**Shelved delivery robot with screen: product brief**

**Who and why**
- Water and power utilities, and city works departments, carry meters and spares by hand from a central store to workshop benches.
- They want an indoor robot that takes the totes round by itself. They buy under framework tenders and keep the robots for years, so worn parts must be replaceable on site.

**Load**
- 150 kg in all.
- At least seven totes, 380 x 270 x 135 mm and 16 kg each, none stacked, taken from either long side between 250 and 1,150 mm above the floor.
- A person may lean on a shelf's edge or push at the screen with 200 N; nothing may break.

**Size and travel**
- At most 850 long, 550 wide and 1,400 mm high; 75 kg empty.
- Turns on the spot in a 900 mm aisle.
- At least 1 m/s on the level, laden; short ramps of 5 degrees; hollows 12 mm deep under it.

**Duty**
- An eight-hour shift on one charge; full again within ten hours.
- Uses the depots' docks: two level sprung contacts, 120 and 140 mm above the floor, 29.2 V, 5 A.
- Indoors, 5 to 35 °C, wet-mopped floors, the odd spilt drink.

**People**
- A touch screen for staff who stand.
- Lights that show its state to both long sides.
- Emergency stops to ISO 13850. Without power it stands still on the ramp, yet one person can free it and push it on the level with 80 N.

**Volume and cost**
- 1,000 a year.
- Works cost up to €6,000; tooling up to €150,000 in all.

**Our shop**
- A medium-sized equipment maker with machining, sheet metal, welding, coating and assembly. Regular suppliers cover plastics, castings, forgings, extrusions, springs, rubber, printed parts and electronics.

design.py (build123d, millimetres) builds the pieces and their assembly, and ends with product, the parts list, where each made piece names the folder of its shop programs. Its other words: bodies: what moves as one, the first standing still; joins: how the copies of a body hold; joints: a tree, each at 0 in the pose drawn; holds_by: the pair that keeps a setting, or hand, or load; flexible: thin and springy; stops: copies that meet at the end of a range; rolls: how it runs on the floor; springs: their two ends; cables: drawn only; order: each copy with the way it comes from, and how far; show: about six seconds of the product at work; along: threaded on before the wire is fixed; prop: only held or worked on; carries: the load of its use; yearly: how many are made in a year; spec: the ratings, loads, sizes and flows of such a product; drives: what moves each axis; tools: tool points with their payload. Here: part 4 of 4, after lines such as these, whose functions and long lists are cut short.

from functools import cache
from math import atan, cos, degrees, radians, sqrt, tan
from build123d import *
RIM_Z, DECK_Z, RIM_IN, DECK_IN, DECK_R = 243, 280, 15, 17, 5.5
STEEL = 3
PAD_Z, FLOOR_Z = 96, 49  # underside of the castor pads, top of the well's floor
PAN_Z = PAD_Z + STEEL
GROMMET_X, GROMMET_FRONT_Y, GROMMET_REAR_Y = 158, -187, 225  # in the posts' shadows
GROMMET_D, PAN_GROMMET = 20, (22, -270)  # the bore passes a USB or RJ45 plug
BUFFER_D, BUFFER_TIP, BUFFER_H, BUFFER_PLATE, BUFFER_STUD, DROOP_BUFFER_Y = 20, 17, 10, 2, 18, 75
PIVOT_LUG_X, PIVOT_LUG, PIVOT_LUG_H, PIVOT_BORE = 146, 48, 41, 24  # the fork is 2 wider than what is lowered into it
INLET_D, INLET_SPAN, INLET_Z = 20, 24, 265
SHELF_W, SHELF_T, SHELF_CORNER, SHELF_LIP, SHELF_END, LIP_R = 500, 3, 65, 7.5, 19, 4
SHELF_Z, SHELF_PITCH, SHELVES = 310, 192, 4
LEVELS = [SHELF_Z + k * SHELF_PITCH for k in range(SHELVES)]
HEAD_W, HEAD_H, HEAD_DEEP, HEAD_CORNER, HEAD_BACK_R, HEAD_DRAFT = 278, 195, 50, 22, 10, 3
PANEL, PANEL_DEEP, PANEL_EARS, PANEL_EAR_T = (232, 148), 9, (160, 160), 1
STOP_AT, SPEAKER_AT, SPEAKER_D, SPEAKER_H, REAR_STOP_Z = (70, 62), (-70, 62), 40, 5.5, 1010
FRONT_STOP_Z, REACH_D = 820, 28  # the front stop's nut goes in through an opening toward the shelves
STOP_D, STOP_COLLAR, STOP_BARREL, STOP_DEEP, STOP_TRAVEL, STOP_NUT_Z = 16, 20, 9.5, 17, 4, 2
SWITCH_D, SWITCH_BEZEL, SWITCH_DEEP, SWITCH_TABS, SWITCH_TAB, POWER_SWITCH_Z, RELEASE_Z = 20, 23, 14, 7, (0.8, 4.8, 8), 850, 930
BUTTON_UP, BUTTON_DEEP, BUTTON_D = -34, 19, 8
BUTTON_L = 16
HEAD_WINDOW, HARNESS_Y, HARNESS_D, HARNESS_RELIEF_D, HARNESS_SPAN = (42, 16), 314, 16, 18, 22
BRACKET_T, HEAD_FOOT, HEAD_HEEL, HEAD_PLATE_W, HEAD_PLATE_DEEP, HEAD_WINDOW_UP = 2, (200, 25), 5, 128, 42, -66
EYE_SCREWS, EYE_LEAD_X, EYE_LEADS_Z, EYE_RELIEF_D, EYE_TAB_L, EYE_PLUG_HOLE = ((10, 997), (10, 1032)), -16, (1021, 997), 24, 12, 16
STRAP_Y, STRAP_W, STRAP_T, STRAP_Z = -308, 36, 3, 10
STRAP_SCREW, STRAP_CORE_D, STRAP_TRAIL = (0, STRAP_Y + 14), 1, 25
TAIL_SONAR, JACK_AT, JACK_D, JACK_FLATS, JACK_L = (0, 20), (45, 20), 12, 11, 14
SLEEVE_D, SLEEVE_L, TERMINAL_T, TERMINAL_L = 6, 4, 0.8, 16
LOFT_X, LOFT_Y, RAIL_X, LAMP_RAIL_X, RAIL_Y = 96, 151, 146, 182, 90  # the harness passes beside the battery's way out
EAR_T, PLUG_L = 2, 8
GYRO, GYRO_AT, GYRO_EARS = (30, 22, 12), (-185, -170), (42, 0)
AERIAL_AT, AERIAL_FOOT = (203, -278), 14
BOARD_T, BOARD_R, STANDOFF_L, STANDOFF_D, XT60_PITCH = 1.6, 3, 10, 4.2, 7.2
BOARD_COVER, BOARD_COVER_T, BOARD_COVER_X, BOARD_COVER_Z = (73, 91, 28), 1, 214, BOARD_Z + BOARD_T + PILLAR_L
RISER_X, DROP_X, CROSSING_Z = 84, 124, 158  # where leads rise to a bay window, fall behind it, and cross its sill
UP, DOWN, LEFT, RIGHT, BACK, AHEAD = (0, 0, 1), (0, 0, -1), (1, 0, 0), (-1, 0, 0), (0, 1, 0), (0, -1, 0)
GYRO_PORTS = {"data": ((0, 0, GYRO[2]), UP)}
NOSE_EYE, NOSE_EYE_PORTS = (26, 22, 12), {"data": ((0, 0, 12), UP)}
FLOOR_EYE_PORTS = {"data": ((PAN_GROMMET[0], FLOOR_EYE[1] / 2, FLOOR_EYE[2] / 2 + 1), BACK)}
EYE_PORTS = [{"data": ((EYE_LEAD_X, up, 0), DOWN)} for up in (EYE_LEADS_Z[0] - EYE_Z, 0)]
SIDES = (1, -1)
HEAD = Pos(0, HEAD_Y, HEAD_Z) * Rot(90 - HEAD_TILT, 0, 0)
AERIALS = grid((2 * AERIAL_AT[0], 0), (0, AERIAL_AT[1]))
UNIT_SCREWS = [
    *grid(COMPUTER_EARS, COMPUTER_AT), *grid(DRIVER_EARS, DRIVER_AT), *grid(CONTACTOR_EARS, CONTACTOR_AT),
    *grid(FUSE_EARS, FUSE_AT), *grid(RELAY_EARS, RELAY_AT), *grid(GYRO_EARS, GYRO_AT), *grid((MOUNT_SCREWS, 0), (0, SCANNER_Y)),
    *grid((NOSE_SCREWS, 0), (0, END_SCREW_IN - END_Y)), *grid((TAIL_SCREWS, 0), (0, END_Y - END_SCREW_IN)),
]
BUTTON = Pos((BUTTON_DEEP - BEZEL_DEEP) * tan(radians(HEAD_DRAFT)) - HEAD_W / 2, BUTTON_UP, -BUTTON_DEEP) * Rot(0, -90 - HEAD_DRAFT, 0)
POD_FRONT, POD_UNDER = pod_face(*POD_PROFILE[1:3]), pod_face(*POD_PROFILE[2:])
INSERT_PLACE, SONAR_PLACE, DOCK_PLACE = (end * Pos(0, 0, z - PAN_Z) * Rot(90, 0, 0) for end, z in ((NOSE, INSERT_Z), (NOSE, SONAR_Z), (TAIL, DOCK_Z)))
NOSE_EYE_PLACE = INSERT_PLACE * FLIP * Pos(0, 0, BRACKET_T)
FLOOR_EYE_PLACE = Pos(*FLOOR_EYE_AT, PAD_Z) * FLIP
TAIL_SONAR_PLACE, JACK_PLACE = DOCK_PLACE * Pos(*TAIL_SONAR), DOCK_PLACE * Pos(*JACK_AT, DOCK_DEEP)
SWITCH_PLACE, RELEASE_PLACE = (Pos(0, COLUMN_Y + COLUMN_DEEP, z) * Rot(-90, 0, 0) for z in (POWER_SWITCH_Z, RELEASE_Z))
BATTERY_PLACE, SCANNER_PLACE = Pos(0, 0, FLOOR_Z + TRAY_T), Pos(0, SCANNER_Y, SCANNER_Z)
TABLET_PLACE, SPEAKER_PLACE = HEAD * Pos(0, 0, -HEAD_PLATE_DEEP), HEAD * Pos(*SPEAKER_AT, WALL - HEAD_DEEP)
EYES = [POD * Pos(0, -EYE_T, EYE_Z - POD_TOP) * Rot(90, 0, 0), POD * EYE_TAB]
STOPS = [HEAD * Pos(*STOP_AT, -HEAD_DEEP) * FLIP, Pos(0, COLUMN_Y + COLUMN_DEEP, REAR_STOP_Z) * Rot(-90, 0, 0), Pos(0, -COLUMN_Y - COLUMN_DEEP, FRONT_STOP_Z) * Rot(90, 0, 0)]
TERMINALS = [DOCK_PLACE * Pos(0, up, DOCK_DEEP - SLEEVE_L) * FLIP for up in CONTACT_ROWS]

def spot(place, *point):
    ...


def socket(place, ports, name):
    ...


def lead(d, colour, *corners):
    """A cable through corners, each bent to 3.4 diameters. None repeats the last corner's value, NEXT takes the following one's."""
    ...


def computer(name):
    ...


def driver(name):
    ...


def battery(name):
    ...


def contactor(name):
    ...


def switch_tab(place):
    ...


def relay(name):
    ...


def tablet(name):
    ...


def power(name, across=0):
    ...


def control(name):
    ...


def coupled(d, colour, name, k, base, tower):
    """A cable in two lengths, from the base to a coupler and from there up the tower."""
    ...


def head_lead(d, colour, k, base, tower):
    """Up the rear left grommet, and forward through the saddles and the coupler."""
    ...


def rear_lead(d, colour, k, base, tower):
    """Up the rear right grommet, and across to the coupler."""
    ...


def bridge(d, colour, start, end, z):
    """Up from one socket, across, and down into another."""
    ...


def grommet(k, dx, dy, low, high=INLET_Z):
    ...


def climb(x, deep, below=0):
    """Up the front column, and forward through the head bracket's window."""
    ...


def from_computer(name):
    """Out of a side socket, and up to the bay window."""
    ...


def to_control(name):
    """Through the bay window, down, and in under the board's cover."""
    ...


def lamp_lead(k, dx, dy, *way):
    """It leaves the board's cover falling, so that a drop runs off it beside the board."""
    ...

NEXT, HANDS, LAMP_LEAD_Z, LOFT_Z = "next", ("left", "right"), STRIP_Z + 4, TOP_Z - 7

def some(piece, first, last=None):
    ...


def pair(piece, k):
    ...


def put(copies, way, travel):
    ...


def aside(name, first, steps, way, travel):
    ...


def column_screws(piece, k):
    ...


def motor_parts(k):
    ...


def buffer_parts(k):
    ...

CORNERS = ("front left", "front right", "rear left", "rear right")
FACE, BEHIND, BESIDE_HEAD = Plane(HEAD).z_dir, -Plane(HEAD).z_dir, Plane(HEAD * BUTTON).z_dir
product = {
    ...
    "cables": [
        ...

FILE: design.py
        *[lead(3, colour, spot(place, TERMINAL_L, 0, 2), spot(place, TERMINAL_L + 15, 0, 2), (None, 316, None), (-62, 298 - 8 * s, 146), (NEXT, NEXT, None), power("dock", s * XT60_PITCH / 2))
          for colour, place, s in zip(("red", "black"), TERMINALS, SIDES)],
        lead(4, "red", spot(JACK_PLACE, 0, 0, -JACK_L), (None, NEXT, None), (NEXT, NEXT, None), power("jack")),
        lead(3, "green", battery("data"), (None, NEXT, None), driver("battery")),
        bridge(3, "yellow", power("coil"), contactor("coil"), 160),
        bridge(2, "red", power("precharge"), contactor("precharge"), 165),
        bridge(3, "yellow", contactor("mirror"), relay("feedback"), 178),
        bridge(3, "yellow", relay("drive"), driver("stop"), 168),
        bridge(3, "white", driver("brake"), power("driver"), 154),
        bridge(3, "yellow", power("relay"), relay("supply"), 165),
        *head_lead(4, "orange", 0, [power("head"), (None, None, 175)], [(8, None, None), *climb(8, 30, -2), tablet("supply")]),
        *head_lead(4, "yellow", 1, [relay("head"), (None, None, 176)], [
            (14, None, None), *climb(14, 16), spot(HEAD, STOP_AT[0], HEAD_WINDOW_UP, -16), spot(HEAD, *STOP_AT, -16), spot(STOPS[0], 0, 0, -STOP_DEEP)]),
        *head_lead(2.5, "grey", 2, [relay("reset"), (None, None, 190)], [
            (11, None, NEXT), *climb(11, BUTTON_DEEP, 4), spot(HEAD, -95, HEAD_WINDOW_UP - 4, -BUTTON_DEEP), spot(HEAD * BUTTON, 0, 0, -2.5 * BUTTON_L), spot(HEAD * BUTTON, 0, 0, -BUTTON_L)]),
        *rear_lead(4, "yellow", 0, [relay("rear"), (None, None, 178), (0, None, None)], [
            (INLET_SPAN / 2, None, None), (None, HARNESS_Y, None), (None, None, POWER_SWITCH_Z - 120), (NEXT, NEXT, POWER_SWITCH_Z - 60),
            spot(STOPS[1], 0, 0, -STOP_DEEP - 14), spot(STOPS[1], 0, 0, -STOP_DEEP)]),
        *rear_lead(3, "grey", 1, [battery("switch"), (None, NEXT, None)], [
            (-12, None, None), (None, HARNESS_Y, None), (None, None, POWER_SWITCH_Z - 50), (NEXT, NEXT, POWER_SWITCH_Z - 20), switch_tab(SWITCH_PLACE)]),
        *rear_lead(3, "white", 2, [power("release"), (None, None, 176), (70, 255, None)], [
            (-17, None, None), (None, HARNESS_Y, None), (None, None, RELEASE_Z - 50), (NEXT, NEXT, RELEASE_Z - 20), switch_tab(RELEASE_PLACE)]),
        lead(4, "orange", power("computer"), (None, None, LOFT_Z), (38, None, None), (LOFT_X + 5, 182, None), (None, NEXT, None), (None, NEXT, NEXT), computer("supply")),
        lead(4, "orange", power("control"), (None, None, LOFT_Z), (35, 222, None), (LOFT_X, 176, None), (None, NEXT, None), (None, NEXT, CROSSING_Z), *to_control("supply")),
        lead(3, "green", driver("can"), (None, None, LOFT_Z), (LOFT_X - 5, 170, None), (None, NEXT, None), (None, NEXT, CROSSING_Z), *to_control("can")),
        lead(3, "green", *from_computer("serial"), *to_control("serial")),
        lead(3, "grey", spot(SONAR_PLACE, 0, 0, -PLUG_L), (None, -310, None), (85, None, None), (None, NEXT, None), *to_control("sonar")),
        lead(3, "grey", spot(TAIL_SONAR_PLACE, 0, 0, -PLUG_L), (None, 305, None), (LOFT_X - 5, 230, LOFT_Z - 8), (None, -160, None), (LOFT_X - 14, -180, None),
             (None, -213, None), (None, None, CROSSING_Z), (DROP_X - 4, None, None), (None, None, BOARD_COVER_Z - 3), (NEXT, NEXT, None), control("tail sonar")),
        lead(4, "blue", spot(SCANNER_PLACE, 0, 0, -PLUG_L), (None, None, NEXT), computer("scanner")),
        lead(3, "black", socket(NOSE_EYE_PLACE, NOSE_EYE_PORTS, "data"), (None, -298, None), (NEXT, -275, NEXT), computer("nose")),
        lead(3, "black", socket(FLOOR_EYE_PLACE, FLOOR_EYE_PORTS, "data"), (*PAN_GROMMET, None), (None, None, NEXT), computer("floor")),
        lead(3, "black", *from_computer("gyro"), (NEXT, NEXT, None), socket(GYRO_AT, GYRO_PORTS, "data")),
        *[lead(2, "black", *from_computer(f"{hand} aerial"), (s * 140, -250, None), (x, -260, NEXT), (x, y + AERIAL_FOOT / 2, PAN_Z + 10))
          for hand, s, (x, y) in zip(HANDS, SIDES, AERIALS)],
        *coupled(4, "blue", "data", 2, [*from_computer("head"), (-125, None, None), *grommet(1, 0, 5, None)], [(-7, None, None), *climb(-7, 30, -2), tablet("net")]),
        *coupled(3, "black", "data", 1, [*from_computer("down"), (-125, None, None), *grommet(1, 0, 0, None), (-118, None, None)], [
            (-11.5, None, None), (None, -HARNESS_Y, None), (None, None, NEXT), spot(EYES[1], EYE_LEAD_X, 0, -PLUG_L - 7), socket(EYES[1], EYE_PORTS[1], "data")]),
        *coupled(3, "black", "data", 0, [*from_computer("ahead"), (-125, None, None), *grommet(1, 0, -5, None), (-118, None, None)], [
            (EYE_LEAD_X, None, None), (None, -HARNESS_Y, None), (None, None, NEXT), socket(EYES[0], EYE_PORTS[0], "data")]),
        lamp_lead(0, -4, 0, (80, GROMMET_FRONT_Y), (80, -270), (-135, -270)),
        lamp_lead(1, 0, -4, (150, -250)),
        lamp_lead(2, 4, 0, (LAMP_RAIL_X + 3, -160), (LAMP_RAIL_X + 3, 240), (150, 270)),
        lamp_lead(3, 0, 4, (LAMP_RAIL_X - 3, -155), (LAMP_RAIL_X - 3, 236), (146, 262), (-135, 262)),
        lead(2, "grey", tablet("speaker"), spot(HEAD, -30, SPEAKER_AT[1], -30), spot(HEAD, SPEAKER_AT[0] + 12, SPEAKER_AT[1], -30), spot(SPEAKER_PLACE, 12, 0, 3.5)),
        lead(3, "black", tablet("display"), spot(HEAD, 20, 56, -30), spot(HEAD, 20, 56, -PANEL_DEEP)),
        lead(3, "yellow", spot(STOPS[2], 0, 0, -STOP_DEEP), spot(STOPS[2], 0, 0, -STOP_DEEP - 12), (None, None, FRONT_STOP_Z + 60), (NEXT, NEXT, FRONT_STOP_Z + 100), *climb(-12, 16, -4)[1:],
             spot(HEAD, STOP_AT[0] - 4, HEAD_WINDOW_UP + 4, -16), spot(HEAD, STOP_AT[0] - 4, STOP_AT[1], -16), spot(STOPS[0], -4, 0, -STOP_DEEP)),
        # The bare end of the antistatic strap's core earths the chassis
        {**lead(STRAP_CORE_D, "grey", (0, STRAP_Y + STRAP_T / 2, STRAP_Z), (None, None, STRAP_CORE_D / 2), (None, STRAP_Y + STRAP_TRAIL, None)), "finish": "stainless steel"},
    ],
    "order": [
        {"put": ["Chassis pan-1"]},
        *[step for k, hand in enumerate(HANDS) for step in aside(f"{hand} stringer", f"Stringer-{k + 1}", [put(some("Weld nut", 4 * k + 1, 4 * k + 4), DOWN, 30)], UP, 70)],
        *[{"put": [f"Gusset-{k + 1}"], "path": [[0, 0, STEEL], [s * 120, 0, 0]]} for k, s in enumerate(SIDES)],
        put(some("Pivot lug", 2), UP, 130),
        put("Cross rib-1", DOWN, 60),
        put(some("Standoff", 8), DOWN, 20),
        put("Grommet-11", UP, 20),
        *[step for k, s in enumerate(SIDES) for step in (
            put(f"Wire saddle-{k + 7}", (-s, 0, 0), 30),
            *({"put": [f"{piece}-{k + 1}"], "path": [[-s * 30, 0, 0], [0, 0, 60]]} for piece in ("Lead clip", "Clip screw")), put(f"Lock nut-{k + 1}", (s, 0, 0), 130))],
        *[{"put": buffer_parts(k), "path": [[0, 0, BUFFER_STUD + 2], [s * 120, 0, 0]]} for k, s in enumerate(SIDES)],
        put(some("Buffer nut", 2), DOWN, 20),
        *[step for k, s in enumerate(SIDES) for step in (
            {"group": f"{HANDS[k]} rocker", "steps": [
                {"put": [f"Rocker-{k + 1}"]}, *(put(copy, (-s * end, 0, 0), 30) for copy, end in zip(pair("Bush", k), SIDES)), put(f"Pivot sleeve-{k + 1}", (-s, 0, 0), 30),
                put(buffer_parts(k + 2), UP, 30)]},
            {"put": [f"@{HANDS[k]} rocker"], "path": [[s, 0, 0], [0, 0, PIVOT_LUG_H], [s * 130, 0, 0]]},
            put(f"Outer pivot sleeve-{k + 1}", (s, 0, 0), 100), put(f"Pivot screw-{k + 1}", (s, 0, 0), 80), put(f"Pivot nut-{k + 1}", (-s, 0, 0), 30),
            {"group": f"{HANDS[k]} spring", "steps": [{"put": [f"Spring post-{k + 1}"]}, put(f"Rocker spring-{k + 1}", DOWN, 30)]},
            put(f"@{HANDS[k]} spring", (s, 0, 0), 130), put(f"Spring post screw-{k + 1}", UP, 30),  # the rocker hangs, and a hand presses the spring over the buffer
            put(f"Wheel housing-{k + 1}", (s, 0, 0), 100), put(some("Housing screw", 4 * k + 1, 4 * k + 4), DOWN, 60),
            put([*motor_parts(k)[0], *motor_parts(k)[1], f"Brake lever-{k + 1}"], (s, 0, 0), 130),
            {"put": [f"Axle cap-{k + 1}"], "path": [[-s * 70, 0, 0], [0, 0, 130]]}, {"put": pair("Clamp screw", k), "path": [[0, 0, 40], [-s * 70, 0, 0], [0, 0, 100]]},
            {"put": some("Edge trim", 4)[k::2], "path": [[0, 0, 12], [-s * 30, 0, 0], [0, 0, 70]]})],
        put(some("Castor pad", 2), DOWN, 60),
        *[put([f"Castor mount-{k + 1}", f"Castor hood-{k + 1}", *(f"Castor {hand} wheel-{k + 1}" for hand in HANDS)], DOWN, 60) for k in range(4)],
        put([*some("Castor screw", 8), *some("Rocker screw", 4), *some("Pad screw", 4)], UP, 130),
        put(some("Castor nut", 16), DOWN, 9),
        put("Battery tray-1", UP, 170),
        put(["Navigation computer-1", "Servo driver-1", "Contactor-1", "Fuse holder-1", "Safety relay-1", "Inertial unit-1", "Power board-1", "Control board-1", *some("Antenna", 2)], UP, 130),
        put(some("Lock nut", 3, 4), DOWN, 12),
        put(some("Cover pillar", 9, 12), UP, 120),
        {"put": ["Board cover-1"], "path": [[0, 0, 40], [100, 0, 0]]},  # it comes off again, with the front skirt, to plug or unplug a lead
        put(some("Board screw", 8), UP, 120),
        *aside("scanner", "Scanner mount-1", [put("Laser scanner-1", UP, 20), put(some("Scanner screw", 4), DOWN, 90)], UP, 130),
        *aside("nose", "Nose bracket-1", [put(["Nose insert-1", "Ultrasonic sensor-1"], AHEAD, 30), put("Nose camera-1", BACK, 60),
                                           put(some("Nose screw", 2), BACK, 40), put(some("Module screw", 2), AHEAD, 40)], UP, 130),
        *aside("tail", "Contact carrier-1", [
            put([*some("Charging strip", 2), "Charging socket-1"], BACK, 30), put([*some("Strip screw", 4), *some("Terminal sleeve", 2), "Charging socket nut-1"], AHEAD, 30),
            put(some("Ring terminal", 2), AHEAD, 30), put(some("Terminal screw", 2), AHEAD, 30),
            *aside("tail sensor", "Tail bracket-1", [put("Ultrasonic sensor-2", BACK, 30), put(some("Module screw", 7, 8), BACK, 40)], AHEAD, 30), put(some("Tail screw", 2), AHEAD, 40)], UP, 130),
        put(some("Chassis screw", len(UNIT_SCREWS)), UP, 170),
        put(["Floor camera-1", "Antistatic strap-1"], DOWN, 100),
        put(some("Long chassis screw", 5, 7), DOWN, 100),
        *aside("top plate", "Top plate-1", [put(some("Wire saddle", 2), DOWN, 20), put(some("Grommet", 4), UP, 20)], UP, 60),
        put([*some("Top plate screw", 4), *some("Post", 4)], UP, 40),
        *aside("frame", "Deck plate-1", [
            put(["Front column-1", "Rear column-1", *some("Cover pillar", 8), *some("Wire saddle", 3, 6), *some("Harness coupler", 3)], UP, 30),
            put(some("Coupler screw", 6), UP, 30), put(some("Foot screw", 8), DOWN, 40),
            put(some("Grommet", 5, 6), BACK, 30), put(some("Grommet", 7, 8), AHEAD, 30), put(some("LED strip", 2, 3), LEFT, 130), put(["LED strip-1", "LED strip-4"], RIGHT, 130)], UP, 40),
        put("Deck cover-1", UP, 820),
        put([*some("Cover screw", 4), *some("Post screw", 4)], UP, 90),
        # The battery goes in last, the way it is changed: through the hatch, with the lowest shelf out and a 250 mm driver
        {"put": ["Battery-1"], "path": [[0, 0, DECK_Z - FLOOR_Z + 5], [SHELF_W, 0, 0]]},
        *[step for k in (1, 2) for step in aside(f"strap {k}", f"Battery strap-{k}", [put(f"Battery pad-{k}", DOWN, 160)], UP, 240)],
        put(some("Long chassis screw", 4), UP, 240),
        put("Bay lid-1", UP, 80),
        put(some("Bay lid screw", 4), UP, 80),
        put(some("Lamp lens", 4), UP, 790),
        put(["Stop button body-2", "Stop button head-2", "Stop button contacts-2"], BACK, 30),
        {"put": ["Stop button nut-2"], "path": [[0, -STOP_DEEP, 0], [0, 0, 60]]},
        put(["Stop button body-3", "Stop button head-3", "Stop button contacts-3"], AHEAD, 30),
        put("Stop button nut-3", BACK, 60),
        put("Hole plug-1", BACK, 30),
        put(["Power switch-1", "Brake release switch-1"], BACK, 30),  # their leads are drawn out through the holes and plugged on first
        put("Column cap-1", UP, 30),
        put(some("Grommet", 9, 10), AHEAD, 20),
        put("Camera bracket-1", AHEAD, 30),
        put(some("Bracket screw", 2), AHEAD, 50),
        put("Forward camera-1", AHEAD, 50),
        put(some("Module screw", 3, 4), AHEAD, 50),
        put("Downward camera-1", Plane(POD_UNDER).z_dir, 30),
        put(some("Module screw", 5, 6), Plane(POD_UNDER).z_dir, 30),
        *aside("pod", "Pod-1", [put("Pod window-1", AHEAD, 20), put("Slot window-1", Plane(POD_UNDER).z_dir, 20)], AHEAD, 60),
        put(some("Pod screw", 2), BACK, 60),
        *aside("head", "Head shell-1", [put(["Stop button body-1", "Stop button head-1", "Stop button contacts-1"], BEHIND, 30), put(["Stop button nut-1", "Speaker-1"], FACE, 50),
                                         put("Start button-1", BESIDE_HEAD, 30), put("Start button nut-1", -BESIDE_HEAD, 20), put(some("Neck sleeve", 4), DOWN, 20)], UP, 30),
        put("Head bracket-1", FACE, 90),
        {"put": [*some("Neck screw", 2), *some("Neck grommet", 2)], "path": [[0, 0, 24], FACE * 90]},
        put(some("Neck screw", 3, 4), UP, 200),
        put("Interface computer-1", FACE, 50),
        put(some("Interface screw", 2), FACE, 50),
        *aside("screen", "Head bezel-1", [put("Display-1", BEHIND, 30), put(some("Display screw", 4), BEHIND, 30)], FACE, 30),
        put(some("Head screw", 4), BEHIND, 60),
        # The leads of rear stop, switches, pod and head now hang in the columns: they are plugged into the couplers and tried before the hatch is shut
        *aside("hatch", "Deck hatch-1", [put("Hatch seal-1", UP, 20)], UP, 20),
        put(some("Cover screw", 5, 8), UP, 20),
        *[step for k in range(SHELVES) for step in (
            put(some("Shelf rest", 2 * k + 1, 2 * k + 2), LEFT, 330), *column_screws("Rest screw", k),
            *aside(f"shelf {k + 1}", f"Shelf-{k + 1}", [put(f"Shelf carrier-{k + 1}", DOWN, 20)], LEFT, SHELF_W),
            put(f"Shelf shim-{k + 1}", UP, 30), *column_screws("Shelf screw", k))],
        *[step for k, (skirt, way, travel) in enumerate((("Front skirt", AHEAD, 540), ("Rear skirt", BACK, 190))) for step in aside(skirt.lower(), f"{skirt}-1", [
            put(some("Skirt lug", 4 * k + 1, 4 * k + 4)[::2], RIGHT, 20), put(some("Skirt lug", 4 * k + 1, 4 * k + 4)[1::2], LEFT, 20)], way, travel)],
        put(some("Skirt screw", 8), DOWN, 30),
        {"put": ["Tote-1", "Tote-2", "Tote-4", "Mat-1"], "path": [[0, 0, 12], [-SHELF_W, 0, 0]]},
        put("Tote-3", UP, 60),
    ],
    "show": [
        {"light": True, "seconds": 0.4},
        {"move": {"roll": 900}, "seconds": 1.8},
        {"move": {f"{corner} swivel": 180 for corner in CORNERS}, "seconds": 0.7},
        {"move": {"roll": 0}, "seconds": 1.8},
        {"move": {f"{corner} swivel": 0 for corner in CORNERS}, "seconds": 0.7},
    ],
    "spec": {"size": [SHELF_W, None, 1240], "grams": 60000, "volts": 25.6, "watts": 93, "run_hours": 8,
             "loads": [{"on": "Shelf-4", "newtons": 200, "way": DOWN, "at": [SHELF_W / 2 - 20, 0, LEVELS[-1]]},  # a hand leaning on a shelf, and pushing the robot by its head
                       {"on": "Head shell-1", "newtons": 200, "way": AHEAD, "at": spot(HEAD, 0, 50, -HEAD_DEEP)}]},
}
